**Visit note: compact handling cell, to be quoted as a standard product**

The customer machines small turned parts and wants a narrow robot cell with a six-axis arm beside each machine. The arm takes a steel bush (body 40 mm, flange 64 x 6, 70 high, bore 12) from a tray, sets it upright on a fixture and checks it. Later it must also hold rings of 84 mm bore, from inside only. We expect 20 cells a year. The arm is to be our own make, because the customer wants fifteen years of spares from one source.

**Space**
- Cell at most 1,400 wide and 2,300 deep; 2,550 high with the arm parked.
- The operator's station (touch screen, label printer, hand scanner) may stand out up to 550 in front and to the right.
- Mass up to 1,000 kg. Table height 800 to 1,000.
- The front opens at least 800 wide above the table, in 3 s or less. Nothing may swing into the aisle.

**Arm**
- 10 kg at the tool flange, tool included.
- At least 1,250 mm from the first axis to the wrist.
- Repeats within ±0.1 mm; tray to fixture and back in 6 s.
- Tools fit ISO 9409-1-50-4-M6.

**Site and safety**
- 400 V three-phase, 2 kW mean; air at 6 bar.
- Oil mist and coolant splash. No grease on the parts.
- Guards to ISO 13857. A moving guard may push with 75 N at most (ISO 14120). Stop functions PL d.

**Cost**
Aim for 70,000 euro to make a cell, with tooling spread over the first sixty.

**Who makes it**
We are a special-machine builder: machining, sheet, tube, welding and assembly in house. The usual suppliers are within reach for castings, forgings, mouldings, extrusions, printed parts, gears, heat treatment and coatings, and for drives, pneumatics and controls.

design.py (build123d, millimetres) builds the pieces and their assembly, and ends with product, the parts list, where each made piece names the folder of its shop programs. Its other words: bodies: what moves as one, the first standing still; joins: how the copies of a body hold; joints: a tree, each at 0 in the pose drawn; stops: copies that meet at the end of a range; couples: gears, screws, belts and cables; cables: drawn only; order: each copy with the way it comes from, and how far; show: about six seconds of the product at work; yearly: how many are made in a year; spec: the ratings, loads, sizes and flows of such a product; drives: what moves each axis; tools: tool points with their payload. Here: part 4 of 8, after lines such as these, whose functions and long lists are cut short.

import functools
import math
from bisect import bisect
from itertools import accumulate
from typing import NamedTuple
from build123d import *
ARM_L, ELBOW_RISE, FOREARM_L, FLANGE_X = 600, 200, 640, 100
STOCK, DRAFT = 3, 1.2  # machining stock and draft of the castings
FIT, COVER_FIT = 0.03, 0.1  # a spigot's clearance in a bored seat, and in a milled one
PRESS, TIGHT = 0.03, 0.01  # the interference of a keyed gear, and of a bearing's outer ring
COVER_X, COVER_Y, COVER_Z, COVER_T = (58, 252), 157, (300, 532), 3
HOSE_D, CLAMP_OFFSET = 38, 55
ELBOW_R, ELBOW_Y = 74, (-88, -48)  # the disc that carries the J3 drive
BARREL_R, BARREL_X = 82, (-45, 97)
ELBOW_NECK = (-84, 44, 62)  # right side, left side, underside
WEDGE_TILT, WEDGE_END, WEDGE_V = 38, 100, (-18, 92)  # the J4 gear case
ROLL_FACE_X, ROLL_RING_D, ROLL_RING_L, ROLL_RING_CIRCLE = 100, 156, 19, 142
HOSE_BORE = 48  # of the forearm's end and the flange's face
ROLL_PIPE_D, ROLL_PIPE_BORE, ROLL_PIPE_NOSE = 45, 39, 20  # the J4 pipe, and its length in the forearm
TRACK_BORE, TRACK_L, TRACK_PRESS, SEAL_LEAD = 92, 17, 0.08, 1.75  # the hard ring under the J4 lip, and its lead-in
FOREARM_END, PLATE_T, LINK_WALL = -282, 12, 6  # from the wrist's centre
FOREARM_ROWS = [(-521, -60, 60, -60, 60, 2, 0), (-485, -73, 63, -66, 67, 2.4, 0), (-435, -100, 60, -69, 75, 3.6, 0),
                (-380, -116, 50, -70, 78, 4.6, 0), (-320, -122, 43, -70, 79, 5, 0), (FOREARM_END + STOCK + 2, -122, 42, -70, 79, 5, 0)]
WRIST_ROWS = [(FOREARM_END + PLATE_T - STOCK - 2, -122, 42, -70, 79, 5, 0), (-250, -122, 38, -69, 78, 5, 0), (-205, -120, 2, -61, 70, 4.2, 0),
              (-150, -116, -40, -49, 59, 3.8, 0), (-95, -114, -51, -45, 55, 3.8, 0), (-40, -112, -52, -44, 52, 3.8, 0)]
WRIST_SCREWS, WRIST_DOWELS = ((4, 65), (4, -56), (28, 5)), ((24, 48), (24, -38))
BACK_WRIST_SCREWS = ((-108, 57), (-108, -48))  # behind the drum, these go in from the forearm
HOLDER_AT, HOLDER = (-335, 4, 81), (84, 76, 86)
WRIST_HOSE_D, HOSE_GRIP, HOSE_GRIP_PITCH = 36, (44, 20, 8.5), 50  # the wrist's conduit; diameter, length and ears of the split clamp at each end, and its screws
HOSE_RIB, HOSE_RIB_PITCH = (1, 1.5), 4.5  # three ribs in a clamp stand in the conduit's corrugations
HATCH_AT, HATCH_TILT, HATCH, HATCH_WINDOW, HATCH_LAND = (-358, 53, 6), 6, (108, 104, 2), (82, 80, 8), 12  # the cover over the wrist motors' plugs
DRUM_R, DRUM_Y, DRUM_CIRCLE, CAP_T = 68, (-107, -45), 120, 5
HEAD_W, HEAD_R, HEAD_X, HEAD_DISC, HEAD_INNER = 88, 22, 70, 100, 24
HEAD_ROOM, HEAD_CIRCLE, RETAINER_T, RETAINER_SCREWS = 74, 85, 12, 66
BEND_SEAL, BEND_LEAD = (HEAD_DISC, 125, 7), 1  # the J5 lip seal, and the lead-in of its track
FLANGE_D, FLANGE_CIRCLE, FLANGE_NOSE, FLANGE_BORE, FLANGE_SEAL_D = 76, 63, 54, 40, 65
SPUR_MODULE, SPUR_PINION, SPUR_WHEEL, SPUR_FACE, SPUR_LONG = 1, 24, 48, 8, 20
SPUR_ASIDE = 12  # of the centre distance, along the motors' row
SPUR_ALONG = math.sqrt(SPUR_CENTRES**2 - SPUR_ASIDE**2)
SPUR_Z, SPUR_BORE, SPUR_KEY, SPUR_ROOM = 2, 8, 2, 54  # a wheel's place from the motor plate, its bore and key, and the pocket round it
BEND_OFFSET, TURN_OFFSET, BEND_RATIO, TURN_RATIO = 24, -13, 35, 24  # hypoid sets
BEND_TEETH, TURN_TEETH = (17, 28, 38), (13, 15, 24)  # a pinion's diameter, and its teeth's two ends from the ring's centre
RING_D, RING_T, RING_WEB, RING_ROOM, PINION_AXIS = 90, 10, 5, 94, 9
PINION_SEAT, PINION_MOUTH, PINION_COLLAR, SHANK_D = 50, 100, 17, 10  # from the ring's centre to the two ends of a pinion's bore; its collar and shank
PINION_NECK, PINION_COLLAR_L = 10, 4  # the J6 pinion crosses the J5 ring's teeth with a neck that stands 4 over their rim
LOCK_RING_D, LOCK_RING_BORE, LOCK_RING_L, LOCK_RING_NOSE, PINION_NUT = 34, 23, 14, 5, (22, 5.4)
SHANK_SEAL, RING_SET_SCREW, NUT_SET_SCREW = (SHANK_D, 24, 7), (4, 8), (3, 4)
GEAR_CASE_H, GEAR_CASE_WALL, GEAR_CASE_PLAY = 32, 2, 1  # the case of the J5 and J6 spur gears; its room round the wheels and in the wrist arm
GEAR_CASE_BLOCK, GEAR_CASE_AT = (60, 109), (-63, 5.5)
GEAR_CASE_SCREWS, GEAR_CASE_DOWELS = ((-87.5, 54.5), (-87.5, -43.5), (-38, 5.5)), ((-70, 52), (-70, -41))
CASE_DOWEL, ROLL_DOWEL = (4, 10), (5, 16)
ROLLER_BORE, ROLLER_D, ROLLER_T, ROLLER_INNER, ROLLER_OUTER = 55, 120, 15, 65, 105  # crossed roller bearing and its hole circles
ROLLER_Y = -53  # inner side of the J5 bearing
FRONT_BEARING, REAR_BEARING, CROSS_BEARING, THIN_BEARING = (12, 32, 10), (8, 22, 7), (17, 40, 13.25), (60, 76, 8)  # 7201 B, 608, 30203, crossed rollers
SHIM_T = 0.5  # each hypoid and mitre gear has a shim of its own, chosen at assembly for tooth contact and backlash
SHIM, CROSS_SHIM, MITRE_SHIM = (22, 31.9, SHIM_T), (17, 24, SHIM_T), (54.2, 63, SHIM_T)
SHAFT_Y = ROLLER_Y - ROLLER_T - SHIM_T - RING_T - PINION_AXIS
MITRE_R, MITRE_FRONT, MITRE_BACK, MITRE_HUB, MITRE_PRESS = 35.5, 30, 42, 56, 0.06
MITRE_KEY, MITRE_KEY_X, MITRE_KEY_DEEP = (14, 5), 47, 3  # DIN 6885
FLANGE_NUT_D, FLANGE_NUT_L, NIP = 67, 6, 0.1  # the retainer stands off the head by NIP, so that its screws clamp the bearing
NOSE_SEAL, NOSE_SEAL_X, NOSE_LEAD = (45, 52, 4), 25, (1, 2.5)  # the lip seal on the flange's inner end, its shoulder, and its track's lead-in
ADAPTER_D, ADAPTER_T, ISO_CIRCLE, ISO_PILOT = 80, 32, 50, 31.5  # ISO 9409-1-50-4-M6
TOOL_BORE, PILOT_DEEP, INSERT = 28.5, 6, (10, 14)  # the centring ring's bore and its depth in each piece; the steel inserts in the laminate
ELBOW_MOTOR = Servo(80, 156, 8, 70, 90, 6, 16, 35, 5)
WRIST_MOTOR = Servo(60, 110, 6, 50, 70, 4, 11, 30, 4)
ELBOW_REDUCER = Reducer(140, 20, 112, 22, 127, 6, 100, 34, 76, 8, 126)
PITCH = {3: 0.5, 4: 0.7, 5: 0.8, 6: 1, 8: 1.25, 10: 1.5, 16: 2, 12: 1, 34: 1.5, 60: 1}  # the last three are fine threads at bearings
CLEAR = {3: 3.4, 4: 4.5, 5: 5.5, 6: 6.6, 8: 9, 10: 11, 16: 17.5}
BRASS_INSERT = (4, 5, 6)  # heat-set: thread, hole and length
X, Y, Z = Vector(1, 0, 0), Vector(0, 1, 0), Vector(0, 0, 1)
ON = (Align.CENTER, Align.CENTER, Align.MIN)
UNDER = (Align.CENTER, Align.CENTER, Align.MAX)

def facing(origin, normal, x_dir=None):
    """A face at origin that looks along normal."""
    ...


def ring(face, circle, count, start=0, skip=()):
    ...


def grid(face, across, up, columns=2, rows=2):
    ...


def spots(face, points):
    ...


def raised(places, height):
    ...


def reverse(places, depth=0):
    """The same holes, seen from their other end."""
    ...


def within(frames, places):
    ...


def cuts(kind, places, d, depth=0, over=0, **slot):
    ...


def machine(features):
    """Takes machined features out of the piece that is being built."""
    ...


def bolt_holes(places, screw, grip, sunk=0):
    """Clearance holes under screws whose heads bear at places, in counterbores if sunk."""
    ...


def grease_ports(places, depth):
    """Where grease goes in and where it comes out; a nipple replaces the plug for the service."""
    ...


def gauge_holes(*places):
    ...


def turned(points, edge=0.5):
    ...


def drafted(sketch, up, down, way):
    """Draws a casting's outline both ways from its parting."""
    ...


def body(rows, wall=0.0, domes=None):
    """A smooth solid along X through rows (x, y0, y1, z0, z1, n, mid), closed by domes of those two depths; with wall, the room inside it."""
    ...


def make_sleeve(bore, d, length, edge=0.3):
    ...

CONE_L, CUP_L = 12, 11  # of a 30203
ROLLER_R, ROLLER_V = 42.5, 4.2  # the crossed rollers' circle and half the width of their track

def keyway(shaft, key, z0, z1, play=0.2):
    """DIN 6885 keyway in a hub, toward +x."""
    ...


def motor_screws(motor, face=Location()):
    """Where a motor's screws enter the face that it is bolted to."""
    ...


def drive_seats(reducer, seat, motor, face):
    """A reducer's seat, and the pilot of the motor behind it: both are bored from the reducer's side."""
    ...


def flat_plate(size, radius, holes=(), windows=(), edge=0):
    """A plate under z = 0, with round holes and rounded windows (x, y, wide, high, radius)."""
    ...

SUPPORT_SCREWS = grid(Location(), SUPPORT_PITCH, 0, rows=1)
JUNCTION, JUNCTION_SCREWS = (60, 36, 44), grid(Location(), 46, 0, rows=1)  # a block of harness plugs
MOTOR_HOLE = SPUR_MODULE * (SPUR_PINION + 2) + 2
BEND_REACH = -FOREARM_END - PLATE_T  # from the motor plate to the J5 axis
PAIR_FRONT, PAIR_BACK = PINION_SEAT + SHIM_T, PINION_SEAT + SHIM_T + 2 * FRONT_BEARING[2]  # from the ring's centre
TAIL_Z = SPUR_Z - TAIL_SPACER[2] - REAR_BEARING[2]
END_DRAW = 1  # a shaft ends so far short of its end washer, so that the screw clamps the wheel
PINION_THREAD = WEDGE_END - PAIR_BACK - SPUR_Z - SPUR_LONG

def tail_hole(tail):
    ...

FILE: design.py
def make_hypoid_pinion(reach, tail, teeth, neck=0):
    """z = 0 is the motor plate's inner face, and the ring's centre lies at reach. The wheel's shoulder is left sharp, for its 19 mm2."""
    head, near, far = teeth
    seat, journal, shoulder, thread = SPUR_BORE / 2, FRONT_BEARING[0] / 2, SPUR_Z + SPUR_LONG, reach - PAIR_BACK - PINION_THREAD
    shank = [(SHANK_D / 2, shoulder), (SHANK_D / 2, thread)] if thread > shoulder else []
    collar = reach - PAIR_FRONT + PINION_COLLAR_L
    waist = [(PINION_COLLAR / 2, collar), (neck / 2 + 1, collar), (neck / 2, collar + 1), (neck / 2, reach - far - 2)] if neck else [(PINION_COLLAR / 2, reach - far - 4)]
    with BuildPart() as pinion:
        turned([(0, tail + END_DRAW), (seat, tail + END_DRAW), (seat, shoulder), *shank, (journal, thread), (journal, reach - PAIR_FRONT), (PINION_COLLAR / 2, reach - PAIR_FRONT),
                *waist, (head / 2, reach - far), (head / 2 - 0.5, reach - near), (0, reach - near)], 0.3)
        with Locations((0, 0, shoulder)):
            Cylinder(SHANK_D / 2, 1, align=ON)
        with Locations((0, 0, SPUR_Z + 3)):
            Box(seat + 0.4 * SPUR_KEY, SPUR_KEY, SPUR_LONG - 6, align=(Align.MIN, Align.CENTER, Align.MIN))
        machine(tail_hole(tail))
    return pinion.part


LOCK_RING = [(LOCK_RING_BORE / 2, 0), (FRONT_BEARING[1] / 2 - 0.25, 0), (FRONT_BEARING[1] / 2 - 0.25, LOCK_RING_NOSE), (LOCK_RING_D / 2, LOCK_RING_NOSE),
             (LOCK_RING_D / 2, LOCK_RING_L), (SHANK_SEAL[1] / 2, LOCK_RING_L), (SHANK_SEAL[1] / 2, LOCK_RING_L - SHANK_SEAL[2]), (LOCK_RING_BORE / 2, LOCK_RING_L - SHANK_SEAL[2])]
LOCK_RING_CUTS = cuts("pin", ring(Pos(0, 0, LOCK_RING_L), (LOCK_RING_D + SHANK_SEAL[1]) / 2 - 0.5, 4), 2.5, 3)  # for a tube key


def make_lock_ring():
    """M34 x 1.5; its nose, at z = 0, clamps the outer rings of a pinion's bearings."""
    with BuildPart() as clamp:
        turned(LOCK_RING)
        machine(LOCK_RING_CUTS)
    return clamp.part


RING_SCREWS = ring(Pos(0, 0, RING_WEB), ROLLER_INNER, 8)


def make_hypoid_ring():
    """Its back lies on its shim on the crossed roller bearing, and its bore on a pilot that comes through the bearing; the raised rim is the teeth."""
    with BuildPart() as gear:
        turned([(ROLLER_BORE / 2, 0), (ROLLER_R - 3, 0), (ROLLER_R - 3, 1), (RING_D / 2, 1), (RING_D / 2, RING_T), (37.5, RING_T), (37.5, RING_WEB), (ROLLER_BORE / 2, RING_WEB)])
        machine(bolt_holes(RING_SCREWS, 5, RING_WEB))
    return gear.part


def make_ring_shim():
    with BuildPart() as shim:
        turned([(ROLLER_BORE / 2 + 0.25, 0), (ROLLER_R - 3, 0), (ROLLER_R - 3, SHIM_T), (ROLLER_BORE / 2 + 0.25, SHIM_T)], 0)
        machine(bolt_holes(RING_SCREWS, 5, RING_WEB))
    return shim.part


def motor_cuts(face):
    return cuts("seat", face, WRIST_MOTOR.pilot, 3.5) + cuts("pocket", face, MOTOR_HOLE, PLATE_T) + cuts("thread", motor_screws(WRIST_MOTOR, face), 4, PLATE_T)


def lock_threads(shafts, reach):
    return cuts("chase", raised(shafts, PINION_MOUTH - reach), LOCK_RING_D, PINION_MOUTH - PAIR_BACK - LOCK_RING_NOSE / 2)


def ring_screw(centre, shaft, out):
    """Where a set screw's tip meets a lock ring's thread; centre lies on the pinion's axis at the hypoid ring, shaft looks along it to the motor."""
    return facing(Vector(centre) + shaft * (PAIR_BACK + (LOCK_RING_NOSE + LOCK_RING_L) / 2) + out * (LOCK_RING_D / 2), out)


def set_screw_threads(tips, screw, wall):
    return cuts("thread", raised(tips, wall), screw[0], wall + 0.5)


def pinion_seats(shafts, reach):
    """A pinion's bore, its lock ring's thread and the way for its head, from the motor plate's face."""
    return (cuts("bore", raised(shafts, PINION_MOUTH - reach), FRONT_BEARING[1], PINION_MOUTH - PINION_SEAT) + lock_threads(shafts, reach)
            + cuts("sink", raised(shafts, PAIR_BACK - reach), LOCK_RING_D - PITCH[LOCK_RING_D], over=PINION_MOUTH - PAIR_BACK)
            + cuts("sink", raised(shafts, 27 - reach), SHIM[0], over=PINION_MOUTH - 27))


def half_dowel_holes(places, dowel, play=0):
    return cuts("ream", places, dowel[0] + play, dowel[1] / 2 + 1)


def meshed(shaft, motor):
    """The shaft's and the motor's frames, turned so that a tooth of the wheel stands in a gap of the pinion."""
    way = motor.position - shaft.position
    axis = Plane(shaft).z_dir
    way -= axis * way.dot(axis)
    return facing(shaft.position, axis, way), facing(motor.position, -axis, way) * Rot(0, 0, 180 / SPUR_PINION)


# ============================================================================ arm: elbow housing, J3 and J4

ELBOW_SEAT, ELBOW_MOTOR_FACE = facing((0, ELBOW_Y[0], 0), -Y), facing((0, ELBOW_Y[1], 0), Y, -X)
WEDGE = Pos(0, 0, ELBOW_RISE) * Rot(-WEDGE_TILT, 0, 0)  # y along the J4 pinion, z up across it
BARREL_FRONT, BARREL_BACK = WEDGE * facing((BARREL_X[1], 0, 0), X), facing((BARREL_X[0], 0, ELBOW_RISE), -X)
ROLL_BEARING = WEDGE * facing((ROLL_FACE_X - ROLLER_T, 0, 0), X)
ROLL_PINION_X = ROLL_FACE_X - ROLLER_T - SHIM_T - RING_T - PINION_AXIS
ROLL_PLATE = WEDGE * facing((ROLL_PINION_X, WEDGE_END, BEND_OFFSET), Y, -X)  # on the wedge's end, over the shaft
ROLL_MOTOR_AT = Pos(SPUR_ASIDE, SPUR_ALONG)
ROLL_PLATE_SIZE, ROLL_PLATE_AT = (90, 106), (14, 15)
ROLL_PLATE_SCREWS = spots(Location(), [(-24, -28), (-24, 58), (51, 58), (51, -28)])
ROLL_DOWELS = spots(Location(), [(-20, 42), (48, -10)])  # they set the spur gears' centre distance
ROLL_SET_SCREW = WEDGE * ring_screw((ROLL_PINION_X, 0, BEND_OFFSET), Y, X)
ROLL_RING_SCREWS, ROLL_COVER_SCREWS = ring(Location(), ROLL_RING_CIRCLE, 6), ring(Location(), 110, 4, 45)
ELBOW_COVER_SCREWS = grid(ELBOW_MOTOR_FACE, 126, 0, rows=1)
ELBOW_JUNCTION = facing((BARREL_X[0], -18, 90), -X)
ELBOW_SUPPORT = facing((BARREL_X[0], 28, 102), -X, Z)
ELBOW_PORTS = [ELBOW_MOTOR_FACE * Rot(0, 0, angle) * facing((ELBOW_R, 0, -10), X) for angle in (-65, -115)]
ROLL_PORTS = [Pos(55, 0, ELBOW_RISE) * Rot(angle, 0, 0) * Pos(0, 0, BARREL_R - 1) for angle in (0, 80)]
ELBOW_JIG_CUTS = (set_screw_threads([ROLL_SET_SCREW], RING_SET_SCREW, 14) + grease_ports(ELBOW_PORTS, ELBOW_R - ELBOW_MOTOR.pilot / 2 + 2) + grease_ports(ROLL_PORTS, BARREL_R - RING_ROOM / 2 + 2)
                  + gauge_holes(facing((ELBOW_R, ELBOW_Y[0] + 10, 0), X), Pos(BARREL_X[1] - 18, 0, ELBOW_RISE + BARREL_R - 1.5)))
ELBOW_CUTS = (cuts("face", ELBOW_SEAT, 2 * ELBOW_R + 6, over=7) + cuts("face", ELBOW_MOTOR_FACE, 2 * ELBOW_NECK[2] - 8, over=7)
              + drive_seats(ELBOW_REDUCER, ELBOW_SEAT, ELBOW_MOTOR, ELBOW_MOTOR_FACE)
              + cuts("sink", ELBOW_COVER_SCREWS, 16, over=7) + cuts("tap", ELBOW_COVER_SCREWS, 4, 9)
              + cuts("face", BARREL_FRONT, 2 * BARREL_R + 6, over=STOCK + 1) + cuts("seat", BARREL_FRONT, ROLLER_D, ROLLER_T - 3) + cuts("pocket", BARREL_FRONT, RING_ROOM, 72)
              + cuts("tap", ring(ROLL_BEARING, ROLLER_OUTER, 8), 5, 9) + cuts("tap", within(BARREL_FRONT, ROLL_RING_SCREWS), 4, 10)
              + cuts("face", BARREL_BACK, 2 * BARREL_R + 6, over=STOCK + 1) + cuts("pocket", BARREL_BACK, RING_ROOM + 5.2, 1.5) + cuts("pocket", BARREL_BACK, RING_ROOM, 16)
              + cuts("tap", within(BARREL_BACK, ROLL_COVER_SCREWS), 4, 9) + cuts("face", ELBOW_SUPPORT, 76, over=STOCK + 1) + cuts("tap", within(ELBOW_SUPPORT, SUPPORT_SCREWS), 6, 13)
              + cuts("face", ELBOW_JUNCTION, 70, over=STOCK + 1) + cuts("tap", within(ELBOW_JUNCTION, JUNCTION_SCREWS), 4, 9)
              + cuts("face", ROLL_PLATE * Pos(20, 15), 168, over=7) + cuts("pocket", ROLL_PLATE, SPUR_ROOM, SPUR_FACE + 4) + cuts("pocket", ROLL_PLATE * ROLL_MOTOR_AT, 32, SPUR_LONG + 10)
              + pinion_seats([ROLL_PLATE], WEDGE_END) + cuts("tap", within(ROLL_PLATE, ROLL_PLATE_SCREWS), 5, 12) + half_dowel_holes(within(ROLL_PLATE, ROLL_DOWELS), ROLL_DOWEL))


@functools.cache
def elbow_outside():
    front, back = BARREL_X[1] + STOCK, STOCK - BARREL_X[0]
    end = WEDGE_END + STOCK + 2
    with BuildPart() as elbow:
        with BuildSketch(Plane.YZ, mode=Mode.PRIVATE) as barrel:
            with Locations((0, ELBOW_RISE)):
                Circle(BARREL_R)
        drafted(barrel.sketch, front, back, X)
        with BuildSketch(Plane.YZ, mode=Mode.PRIVATE) as wedge:
            with Locations(Pos(0, ELBOW_RISE) * Rot(0, 0, -WEDGE_TILT)):
                Polygon((0, WEDGE_V[0]), (end, WEDGE_V[0]), (end, WEDGE_V[1]), (0, BARREL_R - 1), align=None)
            fillet(wedge.vertices(), 5)
        drafted(wedge.sketch, front - 4, 12, X)
        with BuildSketch(Plane.YZ, mode=Mode.PRIVATE) as neck:
            Polygon((ELBOW_NECK[0], ELBOW_NECK[2]), ELBOW_NECK[1:], (ELBOW_NECK[1], ELBOW_RISE), (6 - BARREL_R, ELBOW_RISE), align=None)
            fillet(neck.vertices(), 10)
        drafted(neck.sketch, 66, back - 0.5, X)
        with BuildPart() as disc:
            with BuildSketch(Plane.YZ, mode=Mode.PRIVATE) as slab:
                with Locations((sum(ELBOW_Y) / 2, 0)):
                    Rectangle(ELBOW_Y[1] - ELBOW_Y[0] + 2 * STOCK + 2, 3 * ELBOW_R)
            drafted(slab.sketch, ELBOW_R + 5, ELBOW_R + 5, X)
            Cylinder(ELBOW_R, 200, rotation=(90, 0, 0), mode=Mode.INTERSECT)
        with BuildSketch(Plane.YZ.offset(67)):  # a pocket lightens the neck
            with Locations((-8, 93)):
                RectangleRounded(76, 40, 10)
        extrude(amount=-66, taper=2, mode=Mode.SUBTRACT)
        fillet(elbow.edges().filter_by_position(Axis.X, 0.5, 1.5), 5)
    return elbow.part


@functools.cache
def elbow_core():
    r, room = RING_ROOM / 2 - STOCK, BARREL_R - 10
    with BuildPart() as core:
        with BuildSketch(Plane.XZ) as half:
            Polygon((0, BARREL_X[0] - 35), (r - 3, BARREL_X[0] - 35), (r, BARREL_X[0] - STOCK), (r, BARREL_X[0] + 16), (room, BARREL_X[0] + 16), (room, 30), (r, 44),
                    (r, BARREL_X[1] + STOCK), (r - 3, BARREL_X[1] + 35), (0, BARREL_X[1] + 35), align=None)
            fillet(half.vertices().filter_by(lambda v: v.X > r + 1), 6)
        revolve(axis=Axis.Z)
    return core.part.transformed((0, 90, 0), (0, 0, ELBOW_RISE))


def make_elbow_housing():
    with BuildPart() as elbow:
        add(elbow_outside())
        add(elbow_core(), mode=Mode.SUBTRACT)
        machine(ELBOW_CUTS + ELBOW_JIG_CUTS)
    return elbow.part


def make_elbow_cover():
    """Over the J3 motor, in the coordinates of the motor's face; +x is the rear."""
    side, long = ELBOW_MOTOR.size + 22, ELBOW_MOTOR.length + 9
    with BuildPart() as cover:
        for wall, mode in ((0, Mode.ADD), (COVER_T, Mode.SUBTRACT)):
            with BuildPart(mode=mode) as hood:
                with BuildSketch(Plane.XY.offset(6 - wall)):
                    RectangleRounded(side + 6 - 2 * wall, side - 2 * wall, 12 - wall)
                extrude(amount=long - 6)
                fillet(hood.edges().group_by(Axis.Z)[-1], 8 - wall)
        with GridLocations(126, 0, 2, 1):
            Cylinder(7, 10, align=ON)
        with Locations(*[(way * (side / 2 + 6), 0, 6) for way in (-1, 1)]):
            Box(10, 14, 4, align=ON)
        for angle, wall in ((90, side / 2), (180, side / 2 + 3), (270, side / 2)):  # ribs that pass a knock on to the motor's brake
            with Locations(Rot(0, 0, angle) * Pos(ELBOW_MOTOR.size / 2 + 0.4, 0, 0.6 * ELBOW_MOTOR.length)):
                Box(wall - ELBOW_MOTOR.size / 2 - 2, 6, 0.3 * ELBOW_MOTOR.length, align=(Align.MIN, Align.CENTER, Align.MIN))
        with Locations((side / 2, 0, 50)):  # the way for the motor's leads
            Box(20, 44, long - 60, align=ON, mode=Mode.SUBTRACT)
        machine(bolt_holes(grid(Pos(0, 0, 10), 126, 0, rows=1), 4, 10))
    return cover.part


ROLL_SHAFT_FACE, ROLL_MOTOR_FACE = Rot(180, 0, 0), ROLL_MOTOR_AT * Pos(0, 0, PLATE_T) * Rot(0, 0, 270)
ROLL_PLATE_CUTS = (cuts("pocket", ROLL_SHAFT_FACE, 14, 3) + motor_cuts(ROLL_MOTOR_FACE) + bolt_holes(raised(ROLL_PLATE_SCREWS, PLATE_T), 5, PLATE_T)
                   + half_dowel_holes(reverse(ROLL_DOWELS), ROLL_DOWEL, 0.02))


def roll_plate_outline():
    with BuildSketch() as outline:
        with Locations(ROLL_PLATE_AT):
            RectangleRounded(*ROLL_PLATE_SIZE, 8)
    return outline.sketch


def make_roll_plate():
    """Carries the J4 motor and closes its gear case."""
    with BuildPart() as plate:
        extrude(roll_plate_outline(), amount=PLATE_T)
        machine(ROLL_PLATE_CUTS)
    return plate.part


ROLL_SEAL = (HEAD_DISC, ROLLER_D, 12)
ROLL_RING = [(ROLLER_D / 2, 0), (ROLL_RING_D / 2, 0), (ROLL_RING_D / 2, ROLL_RING_L - 3), (ROLL_RING_D / 2 - 3, ROLL_RING_L), (55, ROLL_RING_L), (55, ROLL_RING_L - 2), (ROLLER_D / 2, ROLL_RING_L - 2)]
ROLL_RING_CUTS = bolt_holes(raised(ROLL_RING_SCREWS, ROLL_RING_L - 5), 4, ROLL_RING_L - 5, 5)


def make_roll_ring():
    """The black ring at J4: it centres on the bearing and holds the lip seal."""
    with BuildPart() as holder:
        turned(ROLL_RING)
        machine(ROLL_RING_CUTS)
    return holder.part


SEAL_TRACK = [(TRACK_BORE / 2, 0), (HEAD_DISC / 2, 0), (HEAD_DISC / 2, TRACK_L - 4), (HEAD_DISC / 2 - SEAL_LEAD, TRACK_L), (TRACK_BORE / 2, TRACK_L)]


def make_seal_track():
    """Hardened and ground; it is shrunk onto the forearm, and the J4 lip runs on it."""
    with BuildPart() as track:
        turned(SEAL_TRACK)
    return track.part


PIPE_PILOT, PIPE_TAIL = ROLLER_T + SHIM_T + RING_WEB, ROLL_FACE_X - BARREL_X[0] + 8
ROLL_PIPE = [(ROLL_PIPE_BORE / 2, 4 - ROLL_PIPE_NOSE), ((HOSE_BORE - FIT) / 2, 4 - ROLL_PIPE_NOSE), ((HOSE_BORE - FIT) / 2, 4), ((ROLLER_BORE - FIT / 2) / 2, 4), ((ROLLER_BORE - FIT / 2) / 2, PIPE_PILOT),
             (ROLL_PIPE_D / 2, PIPE_PILOT), (ROLL_PIPE_D / 2, PIPE_TAIL - 3), (ROLL_PIPE_D / 2 - 1.25, PIPE_TAIL), (ROLL_PIPE_BORE / 2, PIPE_TAIL)]


def make_roll_pipe():
    """Bonded into the forearm, whose back is z = 0. Its collar centres the J4 ring gear on the bearing's bore, a lip seal runs on its tail, and the wrist's leads pass through it."""
    with BuildPart() as pipe:
        turned(ROLL_PIPE)
    return pipe.part


PIPE_SEAL = (ROLL_PIPE_D, 62, 8)
ROLL_COVER = [(ROLL_PIPE_D / 2 + 2, -6), ((RING_ROOM - COVER_FIT) / 2, -6), ((RING_ROOM - COVER_FIT) / 2, 0), (61, 0), (61, CAP_T), (PIPE_SEAL[1] / 2, CAP_T),
              (PIPE_SEAL[1] / 2, CAP_T - PIPE_SEAL[2]), (ROLL_PIPE_D / 2 + 2, CAP_T - PIPE_SEAL[2])]
ROLL_COVER_CUTS = bolt_holes(raised(ROLL_COVER_SCREWS, CAP_T), 4, CAP_T)


def make_roll_cover():
    """Closes the J4 gear room behind, and holds the pipe's lip seal."""
    with BuildPart() as cover:
        turned(ROLL_COVER)
        machine(ROLL_COVER_CUTS)
    return cover.part


# ============================================================================ arm: forearm

FOREARM_BACK = facing((ROLL_FACE_X - FOREARM_L, 0, 0), -X)
FOREARM_FRONT = facing((FOREARM_END, 0, 0), X)  # x to the left, y up
FOREARM_SCREWS = ring(FOREARM_BACK, ROLLER_INNER, 8, WEDGE_TILT)
HOLDER_FACE = Pos(*HOLDER_AT)
HOLDER_SCREWS = grid(Location(), 54, 0, rows=1)
FOREARM_HEADS = reverse(spots(FOREARM_FRONT, BACK_WRIST_SCREWS), 16)
TRACK_SEAT = FOREARM_BACK * Pos(0, 0, -TRACK_L - 1)
FOREARM_TIES = spots(FOREARM_FRONT, [(8, -11), (8, 11)])  # with the two screws from behind, they hold it on the mill's table
HATCH_FACE = Pos(*HATCH_AT) * Rot(0, 0, -HATCH_TILT) * facing((0, 0, 0), Y)
HATCH_SCREWS = grid(Location(), HATCH[0] - HATCH_LAND, HATCH[1] - HATCH_LAND)
HATCH_CUTS = cuts("face", HATCH_FACE, 150, over=STOCK + 1) + cuts("thread", within(HATCH_FACE, HATCH_SCREWS), 4, 16)
FOREARM_JIG_CUTS = gauge_holes(Pos(FOREARM_ROWS[0][0] + 5, 0, FOREARM_ROWS[0][4] + 0.8)) + cuts("drill", HOLDER_FACE, 34, 22) + cuts("thread", within(HOLDER_FACE, HOLDER_SCREWS), 5, 14)
FOREARM_CUTS = (cuts("face", FOREARM_FRONT * Pos(-40, 5), 212, over=STOCK + 3) + cuts("tap", spots(FOREARM_FRONT, WRIST_SCREWS), 6, 14) + cuts("ream", spots(FOREARM_FRONT, WRIST_DOWELS), 5.02, 8)
                + cuts("drill", spots(FOREARM_FRONT, BACK_WRIST_SCREWS), CLEAR[6], 16) + cuts("sink", FOREARM_HEADS, 25, over=145) + bolt_holes(FOREARM_TIES, 6, 21)
                + cuts("face", FOREARM_BACK * Pos(0, 0, 4), 64, over=STOCK + 1) + cuts("seat", FOREARM_BACK * Pos(0, 0, 4), HOSE_BORE, 30)
                + cuts("boss", FOREARM_BACK, ROLLER_BORE - FIT, 0, 8) + cuts("boss", FOREARM_BACK * Pos(0, 0, -1), 2 * ROLLER_R - 6, 0, 9)
                + cuts("boss", TRACK_SEAT, TRACK_BORE + TRACK_PRESS, 0, 26) + cuts("tap", FOREARM_SCREWS, 5, 12))


def drafted_ends(x0, x1):
    """Trims the piece that is being built to ends with draft."""
    with BuildPart() as between:
        with BuildSketch(mode=Mode.PRIVATE) as plan:
            with Locations(((x0 + x1) / 2, 0)):
                Rectangle(x1 - x0, 400)
        drafted(plan.sketch, 100, 100, Z)
    add(between.part, mode=Mode.INTERSECT)


def hatch_boss(long, high, corner, inward, outward):
    """The pad under the hatch, or the core's print in it, with draft both ways from the parting."""
    with BuildPart() as boss:
        with BuildSketch(mode=Mode.PRIVATE) as plan:
            with Locations(Pos(*HATCH_AT[:2]) * Rot(0, 0, -HATCH_TILT) * Pos(0, -inward)):
                Rectangle(long + 2, inward + outward, align=(Align.CENTER, Align.MIN))
        drafted(plan.sketch, high, high, Z)
        with BuildSketch(HATCH_FACE):
            RectangleRounded(long + 4, high, 2 * corner)
        extrude(amount=2 * max(inward, outward), both=True, mode=Mode.INTERSECT)
    return boss.part


@functools.cache
def forearm_outside():
    with BuildPart() as forearm:
        add(body(FOREARM_ROWS))
        drafted_ends(FOREARM_ROWS[0][0] + 0.2, FOREARM_ROWS[-1][0] - 0.2)
        with Locations(FOREARM_BACK * Pos(0, 0, -22)):
            Cylinder(HEAD_DISC / 2 + STOCK, 26, align=ON)
            with Locations((0, 0, 26)):
                Cone(HEAD_DISC / 2 + STOCK, 28, 2.5, align=ON)
        with BuildSketch(Plane.XY.offset(40)):
            with Locations(HOLDER_AT[:2]):
                SlotOverall(82, 46)
        extrude(amount=HOLDER_AT[2] - 40, taper=2)
        add(hatch_boss(HATCH[0], HATCH[1], HATCH_LAND / 2, 30, STOCK + 1))
    return forearm.part


@functools.cache
def forearm_core():
    with BuildPart() as core:
        add(body(FOREARM_ROWS, LINK_WALL))
        split(bisect_by=Plane.YZ.offset(FOREARM_END - 21), keep=Keep.BOTTOM)
        split(bisect_by=Plane.YZ.offset(FOREARM_ROWS[0][0] + 8), keep=Keep.TOP)
        with BuildSketch(Plane.YZ.offset(FOREARM_END)):
            with Locations(*BACK_WRIST_SCREWS):
                Circle(18)
        extrude(amount=-170, mode=Mode.SUBTRACT)
        with BuildSketch(Plane.YZ.offset(FOREARM_END - 40)):  # the motors go in here
            with Locations((-50, 5)):
                RectangleRounded(80, 126, 6)
        extrude(amount=80)
        with Locations(FOREARM_BACK * Pos(0, 0, -35)):
            Cylinder(HOSE_BORE / 2 - STOCK, 75, align=ON)
        add(hatch_boss(*HATCH_WINDOW, 40, 30))  # a hand goes in here, to plug them in
    return core.part


def make_forearm():
    with BuildPart() as forearm:
        add(forearm_outside())
        add(forearm_core(), mode=Mode.SUBTRACT)
        machine(FOREARM_CUTS + HATCH_CUTS + FOREARM_JIG_CUTS)
    return forearm.part


def make_forearm_hatch():
    return flat_plate(HATCH, HATCH_LAND - 2, bolt_holes(HATCH_SCREWS, 4, HATCH[2]))


MOTOR_PLATE = FOREARM_FRONT * Pos(0, 0, PLATE_T)  # its inner face
SHAFT_FACES = spots(Location(), [(SHAFT_Y, BEND_OFFSET), (SHAFT_Y, TURN_OFFSET)])
MOTOR_FACES = reverse([shaft * Pos(SPUR_ALONG, way * SPUR_ASIDE) for shaft, way in zip(SHAFT_FACES, (1, -1))], PLATE_T)
GEAR_CASE_HEADS = reverse(spots(Location(), GEAR_CASE_SCREWS), PLATE_T - 4.5)  # under the motors
PLATE_EDGES = (FOREARM_ROWS[-1][4] - 2.5, FOREARM_ROWS[-1][3] + 2.5)
SPUR_PORTS = [facing((face.position.X, edge, -5), way * Y) for face, edge, way in zip(MOTOR_FACES, PLATE_EDGES, (1, -1))]  # grease goes in at one pinion and comes out at the other
MOTOR_PLATE_JIG_CUTS = [cut for port, face in zip(SPUR_PORTS, MOTOR_FACES) for cut in grease_ports([port], abs(port.position.Y - face.position.Y) - MOTOR_HOLE / 2 + 1)]
MOTOR_PLATE_CUTS = (cuts("seat", SHAFT_FACES, REAR_BEARING[1], 1 - TAIL_Z) + cuts("pocket", SHAFT_FACES, 14, 4.5 - TAIL_Z) + [cut for face in MOTOR_FACES for cut in motor_cuts(face)]
                    + bolt_holes(GEAR_CASE_HEADS, 4, PLATE_T - 4.5, 4.5) + half_dowel_holes(spots(Location(), GEAR_CASE_DOWELS), CASE_DOWEL, 0.02)
                    + bolt_holes(spots(Location(), WRIST_SCREWS + BACK_WRIST_SCREWS), 6, PLATE_T) + cuts("ream", spots(Location(), WRIST_DOWELS), 5.02, PLATE_T + 1))


def motor_plate_outline():
    (_, y0, y1, *_), (top, bottom) = FOREARM_ROWS[-1], PLATE_EDGES
    with BuildSketch() as outline:
        with Locations(((y0 + y1) / 2, (top + bottom) / 2)):
            RectangleRounded(y1 - y0 - 4, top - bottom, 34)
    return outline.sketch


def make_motor_plate():
    """Carries the J5 and J6 motors behind, and the floating bearings of their shafts in front."""
    with BuildPart() as plate:
        extrude(motor_plate_outline(), amount=-PLATE_T)
        machine(MOTOR_PLATE_CUTS + MOTOR_PLATE_JIG_CUTS)
    return plate.part


WHEEL_ROOM = SPUR_MODULE * (SPUR_WHEEL + 2) + 2 * GEAR_CASE_PLAY
GEAR_CASE_R = WHEEL_ROOM / 2 + GEAR_CASE_WALL
GEAR_CASE_CUTS = (cuts("pocket", reverse(SHAFT_FACES), WHEEL_ROOM, SPUR_Z + SPUR_LONG + 2) + cuts("pocket", raised(MOTOR_FACES, -PLATE_T), MOTOR_HOLE + 1, GEAR_CASE_H - 2.5)
                  + cuts("seat", raised(SHAFT_FACES, GEAR_CASE_H), SHANK_SEAL[1], SHANK_SEAL[2]) + cuts("pocket", raised(SHAFT_FACES, GEAR_CASE_H), SHANK_D + 6, SHANK_SEAL[2] + 2)
                  + cuts("tap", reverse(spots(Location(), GEAR_CASE_SCREWS)), 4, 11) + half_dowel_holes(reverse(spots(Location(), GEAR_CASE_DOWELS)), CASE_DOWEL))

def gear_case_outline():
    with BuildSketch() as outline:
        with Locations(GEAR_CASE_AT):
            RectangleRounded(*GEAR_CASE_BLOCK, 3)
        with Locations(SHAFT_FACES):
            Circle(GEAR_CASE_R)
        waists = [v for v in outline.vertices() if v.X < SHAFT_Y and any(abs((Vector(v) - face.position).length - GEAR_CASE_R) < 0.01 for face in SHAFT_FACES) and v.X > SHAFT_Y - GEAR_CASE_R + 1]
        fillet(waists, 6.5)
    return outline.sketch


def make_gear_case():
    """Keeps the grease on the J5 and J6 spur gears; it stands on the motor plate, and the two shafts leave it through lip seals."""
    with BuildPart() as case:
        extrude(gear_case_outline(), amount=GEAR_CASE_H)
        machine(GEAR_CASE_CUTS)
    return case.part


HOSE_GRIP_SCREWS = grid(facing((0, HOSE_GRIP[2], HOSE_GRIP[1] / 2), Y), HOSE_GRIP_PITCH, 0, rows=1)
HOSE_GRIP_INSERTS = raised(HOSE_GRIP_SCREWS, -HOSE_GRIP[2])


def hose_bore():
    """The ribbed way through a conduit's clamp, along z."""
    (_, long, _), (high, wide) = HOSE_GRIP, HOSE_RIB
    with BuildPart() as bore:
        Cylinder(WRIST_HOSE_D / 2, long, align=ON)
        with Locations(*[(0, 0, long / 2 + k * HOSE_RIB_PITCH - wide / 2) for k in (-1, 0, 1)]):
            add(make_sleeve(WRIST_HOSE_D - 2 * high, WRIST_HOSE_D + 2, wide, 0), mode=Mode.SUBTRACT)
    return bore.part


def half_grip():
    """One half of a conduit's clamp; it lies on the +y side of the split."""
    d, long, ear = HOSE_GRIP
    with BuildPart() as half:
        with BuildSketch() as outline:
            Circle(d / 2)
            RectangleRounded(HOSE_GRIP_PITCH + 11, 2 * ear, 1.5)
        extrude(amount=long)
        split(bisect_by=Plane.XZ, keep=Keep.BOTTOM)
        add(hose_bore(), mode=Mode.SUBTRACT)
    return half.part


def hose_socket():
    """The fixed half, with the holes of its two inserts."""
    with BuildPart() as socket:
        add(half_grip(), rotation=(0, 0, 180))
        machine(cuts("drill", HOSE_GRIP_INSERTS, BRASS_INSERT[1], HOSE_GRIP[2]))
    return socket.part


def make_conduit_cap():
    """Two screws draw it down on the fixed half; the ribs of both then lock the conduit by its corrugations."""
    with BuildPart() as cap:
        add(half_grip())
        machine(bolt_holes(HOSE_GRIP_SCREWS, 4, HOSE_GRIP[2], HOSE_GRIP[0] / 2))
    return cap.part


def make_conduit_holder():
    """The black hood on the forearm in which the tool's hoses turn into the conduit."""
    long, wide, high = HOLDER
    with BuildPart() as holder:
        with BuildSketch():
            SlotOverall(long - 4, 44)
        with BuildSketch(Plane.XY.offset(0.45 * high)):
            SlotOverall(long + 4, wide - 8)
        with BuildSketch(Plane.XY.offset(high)):
            SlotOverall(long, wide)
        loft()
        fillet(holder.edges().group_by(Axis.Z)[-1], 18)
        Cylinder(17, high - 32, align=ON, mode=Mode.SUBTRACT)
        with Locations(HOLDER_MOUTH):
            Cylinder(HOSE_D / 2 + 0.5, 60, align=ON, mode=Mode.SUBTRACT)
            Sphere(HOSE_D / 2 + 1, mode=Mode.SUBTRACT)
        with Locations(HOLDER_GRIP):
            Box(HOSE_GRIP_PITCH + 13, HOSE_GRIP[0] / 2 + 1, HOSE_GRIP[1], align=(Align.CENTER, Align.MIN, Align.MIN), mode=Mode.SUBTRACT)
            add(hose_socket())
            with Locations((0, 0, -14)):
                add(make_sleeve(HOSE_D + 1, HOSE_GRIP[0] + 2, 14, 0))
        with Locations(facing((long / 2 + 4, 0, high - 26), X)):  # the eye in its front
            Cylinder(13, 8, align=UNDER, mode=Mode.SUBTRACT)
            with Locations((0, 0, -8)):
                Cone(7, 5, 4, align=ON)
        machine(bolt_holes(raised(HOLDER_SCREWS, 10), 5, 10, high))
    return holder.part


HOLDER_MOUTH = facing((0, 0, HOLDER[2] - 32), Y, -X)  # y is up
HOLDER_GRIP = HOLDER_MOUTH * Pos(0, 0, HOLDER[1] / 2)

# ============================================================================ arm: wrist arm and J5

WRIST_BACK = reverse([MOTOR_PLATE])[0]
DRUM_INNER, DRUM_OUTER = facing((0, DRUM_Y[1], 0), Y), facing((0, DRUM_Y[0], 0), -Y)
BEND_BEARING = facing((0, ROLLER_Y - ROLLER_T, 0), Y) * Rot(0, 0, 6)  # one screw stands between the two pinions
WRIST_BORES = reverse(within(MOTOR_PLATE, SHAFT_FACES))
WRIST_SET_SCREWS = [ring_screw((0, SHAFT_Y, offset), -X, -Y) for offset in (BEND_OFFSET, TURN_OFFSET)]
WRIST_JIG_CUTS = gauge_holes(facing((0, SHAFT_Y, -DRUM_R), -Z)) + set_screw_threads(WRIST_SET_SCREWS, RING_SET_SCREW, 10)
BEND_SEAL_SEAT = DRUM_INNER * Pos(0, 0, -BEND_SEAL[2])  # the seal's shoulder
DRUM_SCREWS = ring(Location(), DRUM_CIRCLE, 6, -5)
WRIST_HEADS = raised(spots(MOTOR_PLATE, WRIST_SCREWS), 16)
GUARD_SCREWS = [facing((DRUM_R - 1, y, 0), X) for y in (-76, -92)]
WRIST_CUTS = (cuts("face", WRIST_BACK * Pos(-40, -5), 212, over=STOCK + 3) + cuts("ream", reverse(spots(MOTOR_PLATE, WRIST_DOWELS)), 5, 8)
              + cuts("drill", reverse(spots(MOTOR_PLATE, WRIST_SCREWS)), CLEAR[6], 16) + cuts("sink", WRIST_HEADS, 11.5, over=100)
              + cuts("tap", reverse(spots(MOTOR_PLATE, BACK_WRIST_SCREWS)), 6, 14)
              + pinion_seats(WRIST_BORES, BEND_REACH) + cuts("pocket", WRIST_BORES, 2 * (GEAR_CASE_R + GEAR_CASE_PLAY), GEAR_CASE_H + 2)
              + cuts("face", DRUM_INNER, 2 * DRUM_R + 4, over=7) + cuts("seat", DRUM_INNER, *BEND_SEAL[1:])
              + cuts("seat", BEND_SEAL_SEAT, ROLLER_D, BEND_SEAL_SEAT.position.Y - ROLLER_Y + ROLLER_T) + cuts("tap", ring(BEND_BEARING, ROLLER_OUTER, 8), 5, 9)
              + cuts("face", DRUM_OUTER, 2 * DRUM_R + 4, over=8) + cuts("pocket", DRUM_OUTER, RING_ROOM + 5.2, 1.5) + cuts("pocket", DRUM_OUTER, RING_ROOM, ROLLER_Y - ROLLER_T - DRUM_Y[0] + 2)
              + cuts("tap", within(DRUM_OUTER, DRUM_SCREWS), 4, 9) + cuts("sink", GUARD_SCREWS, 12, over=3) + cuts("tap", GUARD_SCREWS, 4, 8))


def drum(r, y0, y1):
    """A disc on the J5 axis with stock and draft on both faces."""
    with BuildPart() as disc:
        with BuildSketch(mode=Mode.PRIVATE) as slab:
            with Locations((0, (y0 + y1) / 2)):
                Rectangle(3 * r, y1 - y0 + 2 * STOCK + 1)
        drafted(slab.sketch, r + 5, r + 5, Z)
        Cylinder(r, 300, rotation=(90, 0, 0), mode=Mode.INTERSECT)
    return disc.part


@functools.cache
def wrist_outside():
    with BuildPart() as wrist:
        add(body(WRIST_ROWS))
        drafted_ends(WRIST_ROWS[0][0] + 0.2, 0)
        add(drum(DRUM_R, *DRUM_Y))
    return wrist.part


@functools.cache
def wrist_core():
    with BuildPart() as core:
        add(body([(WRIST_ROWS[0][0] - 40, *WRIST_ROWS[0][1:]), *WRIST_ROWS[:-1]], LINK_WALL))
        with BuildSketch(Plane.YZ.offset(WRIST_ROWS[0][0] - 0.5)):
            with Locations(*WRIST_SCREWS, *BACK_WRIST_SCREWS, *WRIST_DOWELS):
                Circle(11.5)
        extrude(amount=130, mode=Mode.SUBTRACT)
    return core.part


def make_wrist_arm():
    """The one-sided beam with the two pinion shafts in it, and the drum of the J5 and J6 ring gears."""
    with BuildPart() as wrist:
        add(wrist_outside())
        add(wrist_core(), mode=Mode.SUBTRACT)
        machine(WRIST_CUTS + WRIST_JIG_CUTS)
    return wrist.part


DRUM_CAP = [(0, -3), (RING_ROOM / 2 - 0.1, -3), (RING_ROOM / 2 - 0.1, 0), (DRUM_R, 0), (DRUM_R, CAP_T - 2), (DRUM_R - 2, CAP_T), (0, CAP_T)]
DRUM_PORTS = ring(Pos(0, 0, CAP_T), 60, 2, 90)  # grease in and out
DRUM_CAP_CUTS = bolt_holes(raised(DRUM_SCREWS, CAP_T), 4, CAP_T) + cuts("thread", DRUM_PORTS, 6, CAP_T + 3)


def make_drum_cap():
    with BuildPart() as cap:
        turned(DRUM_CAP)
        machine(DRUM_CAP_CUTS)
    return cap.part


def make_drum_guard():
    """The black band that keeps the conduit from chafing the drum."""
    with BuildPart() as guard:
        with BuildSketch(Plane.XZ.offset(-DRUM_Y[1] + 3)):
            SlotArc(CenterArc((0, 0), DRUM_R + 2, -88, 126), 3)
        extrude(amount=DRUM_Y[1] - DRUM_Y[0] - 4)
        with Locations(GUARD_SCREWS):
            Cylinder(5.5, 5, align=ON)
        machine(bolt_holes(raised(GUARD_SCREWS, 5), 4, 5))
    return guard.part


# the hub, cross shaft and gears on the J5 axis stand in this frame of the head: z out through the drum, 0 at the wrist's centre
CROSS = facing((0, 0, 0), -Y)
HUB_FACE, HUB_TRACK, HUB_END = HEAD_W / 2, -ROLLER_Y - 0.5, 72  # the J5 lip runs between the first two, 2.3 short of the lead-in
HEAD_SCREWS = ring(Location(), HEAD_CIRCLE, 8, skip=(0,))
HUB_BORE = CROSS_BEARING[1] - TIGHT
BEND_HUB = [(HUB_BORE / 2, MITRE_BACK), ((HEAD_ROOM - FIT) / 2, MITRE_BACK), ((HEAD_ROOM - FIT) / 2, HUB_FACE), (HEAD_DISC / 2, HUB_FACE),
            (HEAD_DISC / 2, HUB_TRACK - BEND_LEAD), (HEAD_DISC / 2 - BEND_LEAD, HUB_TRACK),
            (ROLLER_R - 3.5, HUB_TRACK), (ROLLER_R - 3.5, -ROLLER_Y), ((ROLLER_BORE - FIT) / 2, -ROLLER_Y), ((ROLLER_BORE - FIT) / 2, HUB_END), (HUB_BORE / 2, HUB_END),
            (HUB_BORE / 2, HUB_END - CROSS_BEARING[2]), (HUB_BORE / 2 - 2.5, HUB_END - CROSS_BEARING[2]), (HUB_BORE / 2 - 2.5, MITRE_BACK + CROSS_BEARING[2]), (HUB_BORE / 2, MITRE_BACK + CROSS_BEARING[2])]
BEND_HUB_CUTS = bolt_holes(raised(HEAD_SCREWS, HUB_FACE + 3.6), 4, 3.6, 6) + cuts("thread", ring(Pos(0, 0, -ROLLER_Y), ROLLER_INNER, 8), 5, -ROLLER_Y - MITRE_BACK)


def make_bend_hub():
    """Its rim is hardened and ground for the J5 lip."""
    with BuildPart() as hub:
        turned(BEND_HUB, 0.4)
        machine(BEND_HUB_CUTS)
    return hub.part


# The mitre driver is one piece with the cross shaft. The J6 ring is pressed onto its serration, and the end screw draws ring, shims, cones and spacer tight.
# At peak torque the flanks bear 80 MPa, and the outer bearing 7 kN of its static 18.
CROSS_END, TURN_RING_R, TURN_RING_FACE = 84, 27, -SHAFT_Y - TURN_TEETH[0] / 2 - 0.5
SERRATION, SERRATION_D, SERRATION_ROOT = 18, 16, 14.4  # teeth, tips and roots
END_WASHER = (6.4, 17, 3)  # DIN 7349 M6
CONE_SPACER = (CROSS_BEARING[0], 22, HUB_END - MITRE_BACK - 2 * CONE_L)  # ground to give the two bearings their preload
CROSS_HOLE = cuts("tap", Pos(0, 0, CROSS_END - END_DRAW), 6, 16)


def serration(grow=0):
    flanks = ((SERRATION_ROOT, -0.35), (SERRATION_D, -0.15), (SERRATION_D, 0.15), (SERRATION_ROOT, 0.35))
    return Face(Wire.make_polygon([(Rot(0, 0, (k + part) * 360 / SERRATION) * Pos((d + grow) / 2, 0, HUB_END)).position for k in range(SERRATION) for d, part in flanks]))


def make_turn_ring():
    """The J6 hypoid ring, nested in the J5 ring."""
    low, hub = HUB_END + SHIM_T, CROSS_SHIM[1] / 2
    with BuildPart() as gear:
        turned([(0, low), (hub, low), (hub, low + 1.5), (TURN_RING_R, low + 1.5), (TURN_RING_R, TURN_RING_FACE), (hub, TURN_RING_FACE), (hub, CROSS_END), (0, CROSS_END)], 0.3)
        extrude(serration(), amount=CROSS_END - HUB_END, dir=Z, mode=Mode.SUBTRACT)
    return gear.part


def mitre(bore, boss, back):
    """A mitre gear's body; the cone is its teeth."""
    turned([(bore / 2, MITRE_FRONT), (MITRE_FRONT - 0.5, MITRE_FRONT), (MITRE_R, MITRE_R + 0.5), (MITRE_R, MITRE_BACK - 1.5), (boss / 2, MITRE_BACK - 1.5), (boss / 2, back), (bore / 2, back)], 0.3)


def make_mitre_driver():
    with BuildPart() as gear:
        mitre(0, CROSS_SHIM[1], MITRE_BACK - SHIM_T)
        turned([(0, MITRE_FRONT), (CROSS_BEARING[0] / 2, MITRE_FRONT), (CROSS_BEARING[0] / 2, HUB_END + END_DRAW), (0, HUB_END + END_DRAW)], 0)
        extrude(serration(PRESS), amount=CROSS_END - END_DRAW - HUB_END, dir=Z)
        machine(CROSS_HOLE)
    return gear.part


def make_mitre_ring():
    """Shrunk onto the flange: the fit bears three times the peak torque, and the key clocks it."""
    with BuildPart() as gear:
        mitre(FLANGE_NOSE, FLANGE_SEAL_D, MITRE_HUB)
        keyway(FLANGE_NOSE, MITRE_KEY[1], MITRE_KEY_X - MITRE_KEY[0] / 2 - 1, MITRE_HUB)
    return gear.part


# ============================================================================ arm: head and J6

SPINDLE = facing((0, 0, 0), X, -Z)  # z along the J6 axis, 0 at the wrist's centre
THIN_X = HEAD_X + 2 - THIN_BEARING[2]  # the flange's bearing stands 2 proud, to centre the retainer
THIN_SHOULDER = THIN_BEARING[1] - 4  # head and retainer bear on its outer ring only
HEAD_SIDE, HEAD_FRONT = CROSS * Pos(0, 0, HUB_FACE), SPINDLE * Pos(0, 0, HEAD_X)
RETAINER_HOLES = grid(Location(), RETAINER_SCREWS, RETAINER_SCREWS)
COLLAR_SCREWS = [facing((HEAD_INNER, 32, z), -X) for z in (-30, 30)]
RETAINER = HEAD_FRONT * Pos(0, 0, NIP)
HEAD_JIG_CUTS = gauge_holes(facing((15, -34, 2.5 - HEAD_DISC / 2), -Z), facing((57, HEAD_W / 2, 0), Y))  # for J5 and for J6
HEAD_CUTS = (cuts("face", HEAD_SIDE * Pos(12, 0), 156, over=7) + cuts("seat", HEAD_SIDE, HEAD_ROOM, HUB_FACE - MITRE_FRONT + 0.5) + cuts("tap", within(HEAD_SIDE, HEAD_SCREWS), 4, 10)
             + cuts("face", HEAD_FRONT, 124, over=7) + cuts("seat", HEAD_FRONT, THIN_BEARING[1], HEAD_X - THIN_X) + cuts("pocket", HEAD_FRONT, THIN_SHOULDER, HEAD_X - MITRE_FRONT + 1)
             + cuts("seat", SPINDLE * Pos(0, 0, MITRE_FRONT - 1), NOSE_SEAL[1], MITRE_FRONT - 1 - NOSE_SEAL_X) + cuts("pocket", SPINDLE * Pos(0, 0, NOSE_SEAL_X), NOSE_SEAL[0] + 1.5, 5)
             + cuts("tap", within(HEAD_FRONT, RETAINER_HOLES), 4, 10)
             + cuts("sink", COLLAR_SCREWS, 14, over=4) + cuts("tap", COLLAR_SCREWS, 4, 8))


@functools.cache
def head_outside():
    with BuildPart() as head:
        with BuildPart():
            with BuildSketch(mode=Mode.PRIVATE) as plan:
                with Locations((HEAD_INNER - 1.5, -HEAD_W / 2 - STOCK)):
                    Rectangle(HEAD_X + STOCK + 2.5 - HEAD_INNER, HEAD_W + STOCK + 0.5, align=Align.MIN)
            drafted(plan.sketch, HEAD_W, HEAD_W, Z)
            with BuildSketch(Plane.YZ):
                with Locations((-2, 0)):
                    RectangleRounded(HEAD_W + 8, HEAD_W, HEAD_R)
            extrude(amount=FLANGE_X, mode=Mode.INTERSECT)
        with BuildPart():
            with BuildSketch(mode=Mode.PRIVATE) as slab:
                with Locations((0, -(HEAD_W / 2 + STOCK + HEAD_INNER) / 2)):
                    Rectangle(2 * HEAD_DISC, HEAD_W / 2 + STOCK + 1 - HEAD_INNER)
            drafted(slab.sketch, HEAD_DISC, HEAD_DISC, Z)
            Cylinder(HEAD_DISC / 2, 200, rotation=(90, 0, 0), mode=Mode.INTERSECT)
    return head.part


def make_wrist_head():
    with BuildPart() as head:
        add(head_outside())
        machine(HEAD_CUTS + HEAD_JIG_CUTS)
    return head.part


COLLAR_GRIP = SPINDLE * Pos(0, 0, HEAD_INNER - 8 - HOSE_GRIP[1])


def make_head_collar():
    """Clamps the conduit's end over the J6 bore, with its cap, and skirts the head on its three free sides."""
    with BuildPart() as collar:
        with BuildSketch(Plane.YZ.offset(HEAD_INNER - 7)):
            RectangleRounded(HEAD_W + 8, HEAD_W + 7, HEAD_R + 3)
        extrude(amount=34)
        with BuildSketch(Plane.YZ.offset(HEAD_INNER - 3)):
            RectangleRounded(HEAD_W + 2.4, HEAD_W + 1.4, HEAD_R - 3)
        extrude(amount=34, mode=Mode.SUBTRACT)
        with Locations(COLLAR_GRIP):
            add(hose_socket())
            with Locations((0, 0, HOSE_GRIP[1])):
                Box(HOSE_GRIP_PITCH + 8, HOSE_GRIP[0] / 2 - 1, 1, align=(Align.CENTER, Align.MAX, Align.MIN))
        with Locations(COLLAR_GRIP * Pos(0, 0, HOSE_GRIP[1])):
            Cylinder(WRIST_HOSE_D / 2, HEAD_INNER, align=ON, mode=Mode.SUBTRACT)
        split(bisect_by=Plane.XZ.offset(HEAD_INNER - 2), keep=Keep.BOTTOM)
        with Locations(COLLAR_SCREWS):
            Cylinder(6, 7, align=ON)
        machine(bolt_holes(raised(COLLAR_SCREWS, 7), 4, 7))
    return collar.part


TURN_SEAL = (FLANGE_SEAL_D, 80, 8)
RETAINER_CUTS = (cuts("seat", Rot(180, 0, 0), THIN_BEARING[1], 2 - NIP) + cuts("seat", Pos(0, 0, RETAINER_T), TURN_SEAL[1], TURN_SEAL[2])
                 + cuts("pocket", Pos(0, 0, RETAINER_T), THIN_SHOULDER, RETAINER_T) + bolt_holes(raised(RETAINER_HOLES, RETAINER_T), 4, RETAINER_T))


def retainer_outline():
    with BuildSketch() as outline:
        RectangleRounded(HEAD_W, HEAD_W, HEAD_R)
    return outline.sketch


def make_retainer():
    with BuildPart() as retainer:
        extrude(retainer_outline(), amount=RETAINER_T)
        machine(RETAINER_CUTS)
    return retainer.part


NOSE_R, NUT_X = (FLANGE_NOSE + MITRE_PRESS) / 2, MITRE_HUB + SHIM_T  # the nut's thread, M60 x 1, starts at the mitre ring's shoulder
NOSE_END = NOSE_SEAL_X - NOSE_LEAD[1]
FLANGE_SECTION = [(FLANGE_BORE / 2, NOSE_END), (NOSE_SEAL[0] / 2 - NOSE_LEAD[0], NOSE_END), (NOSE_SEAL[0] / 2, NOSE_SEAL_X), (NOSE_SEAL[0] / 2, MITRE_FRONT), (NOSE_R, MITRE_FRONT),
                  (NOSE_R, NUT_X), (THIN_BEARING[0] / 2, NUT_X), (THIN_BEARING[0] / 2, HEAD_X + 2), (FLANGE_SEAL_D / 2, HEAD_X + 2),
                  (FLANGE_SEAL_D / 2, FLANGE_X - 14), (FLANGE_D / 2, FLANGE_X - 14), (FLANGE_D / 2, FLANGE_X), (HOSE_BORE / 2, FLANGE_X), (HOSE_BORE / 2, FLANGE_X - 6), (FLANGE_BORE / 2, FLANGE_X - 6)]
FLANGE_SCREWS = ring(Location(), FLANGE_CIRCLE, 4, 20)
FLANGE_DOWEL = ring(Location(), FLANGE_CIRCLE, 1, 170)
KEY_SEAT = facing((FLANGE_NOSE / 2, 0, MITRE_KEY_X), X, Z)
FLANGE_CUTS = (cuts("tap", raised(FLANGE_SCREWS, FLANGE_X), 6, 9) + cuts("ream", raised(FLANGE_DOWEL, FLANGE_X), 6, 8)
               + cuts("slot", KEY_SEAT, MITRE_KEY[1], MITRE_KEY_DEEP, 0.5, long=MITRE_KEY[0], corner=MITRE_KEY[1] / 2))
FLANGE_JIG_CUTS = gauge_holes(facing((0, FLANGE_D / 2, FLANGE_X - 7), Y))
NUT_SET_SCREWS = [Rot(0, 0, angle) * facing((THIN_BEARING[0] / 2, 0, FLANGE_NUT_L / 2), X) for angle in (45, 225)]
FLANGE_NUT_CUTS = (cuts("pin", [Rot(0, 0, 90 * k) * facing((FLANGE_NUT_D / 2, 0, FLANGE_NUT_L / 2), X) for k in range(4)], 3, 1.6)  # for a hook spanner
                   + set_screw_threads(NUT_SET_SCREWS, NUT_SET_SCREW, (FLANGE_NUT_D - THIN_BEARING[0]) / 2))


def flange_nut_section(bore):
    mouth = THIN_BEARING[0] / 2 + 0.4
    lead = mouth - bore / 2
    return [(bore / 2, lead), (mouth, 0), (FLANGE_NUT_D / 2, 0), (FLANGE_NUT_D / 2, FLANGE_NUT_L), (mouth, FLANGE_NUT_L), (bore / 2, FLANGE_NUT_L - lead)]


def make_flange_nut():
    """Clamps the inner ring of the flange's bearing; two brass-tipped screws lock it on its thread."""
    with BuildPart() as nut:
        turned(flange_nut_section(THIN_BEARING[0]))
        machine(FLANGE_NUT_CUTS)
    return nut.part


def make_flange():
    """Its two seal tracks are ground and carry hard nickel; the inner one is hardened first."""
    with BuildPart() as flange:
        turned(FLANGE_SECTION, 0.4)
        machine(FLANGE_CUTS + FLANGE_JIG_CUTS)
    return flange.part


# ============================================================================ tool, in the flange's coordinates: x to the rear, z down

ADAPTER = [(TOOL_BORE / 2, -3), (HOSE_BORE / 2 - 0.05, -3), (HOSE_BORE / 2 - 0.05, 0), (ADAPTER_D / 2, 0), (ADAPTER_D / 2, ADAPTER_T), (ISO_PILOT / 2, ADAPTER_T),
           (ISO_PILOT / 2, ADAPTER_T - PILOT_DEEP), (TOOL_BORE / 2, ADAPTER_T - PILOT_DEEP)]
ISO_SCREWS, ISO_PIN = ring(Location(), ISO_CIRCLE, 4, 45), ring(Pos(0, 0, ADAPTER_T), ISO_CIRCLE, 1, 90)
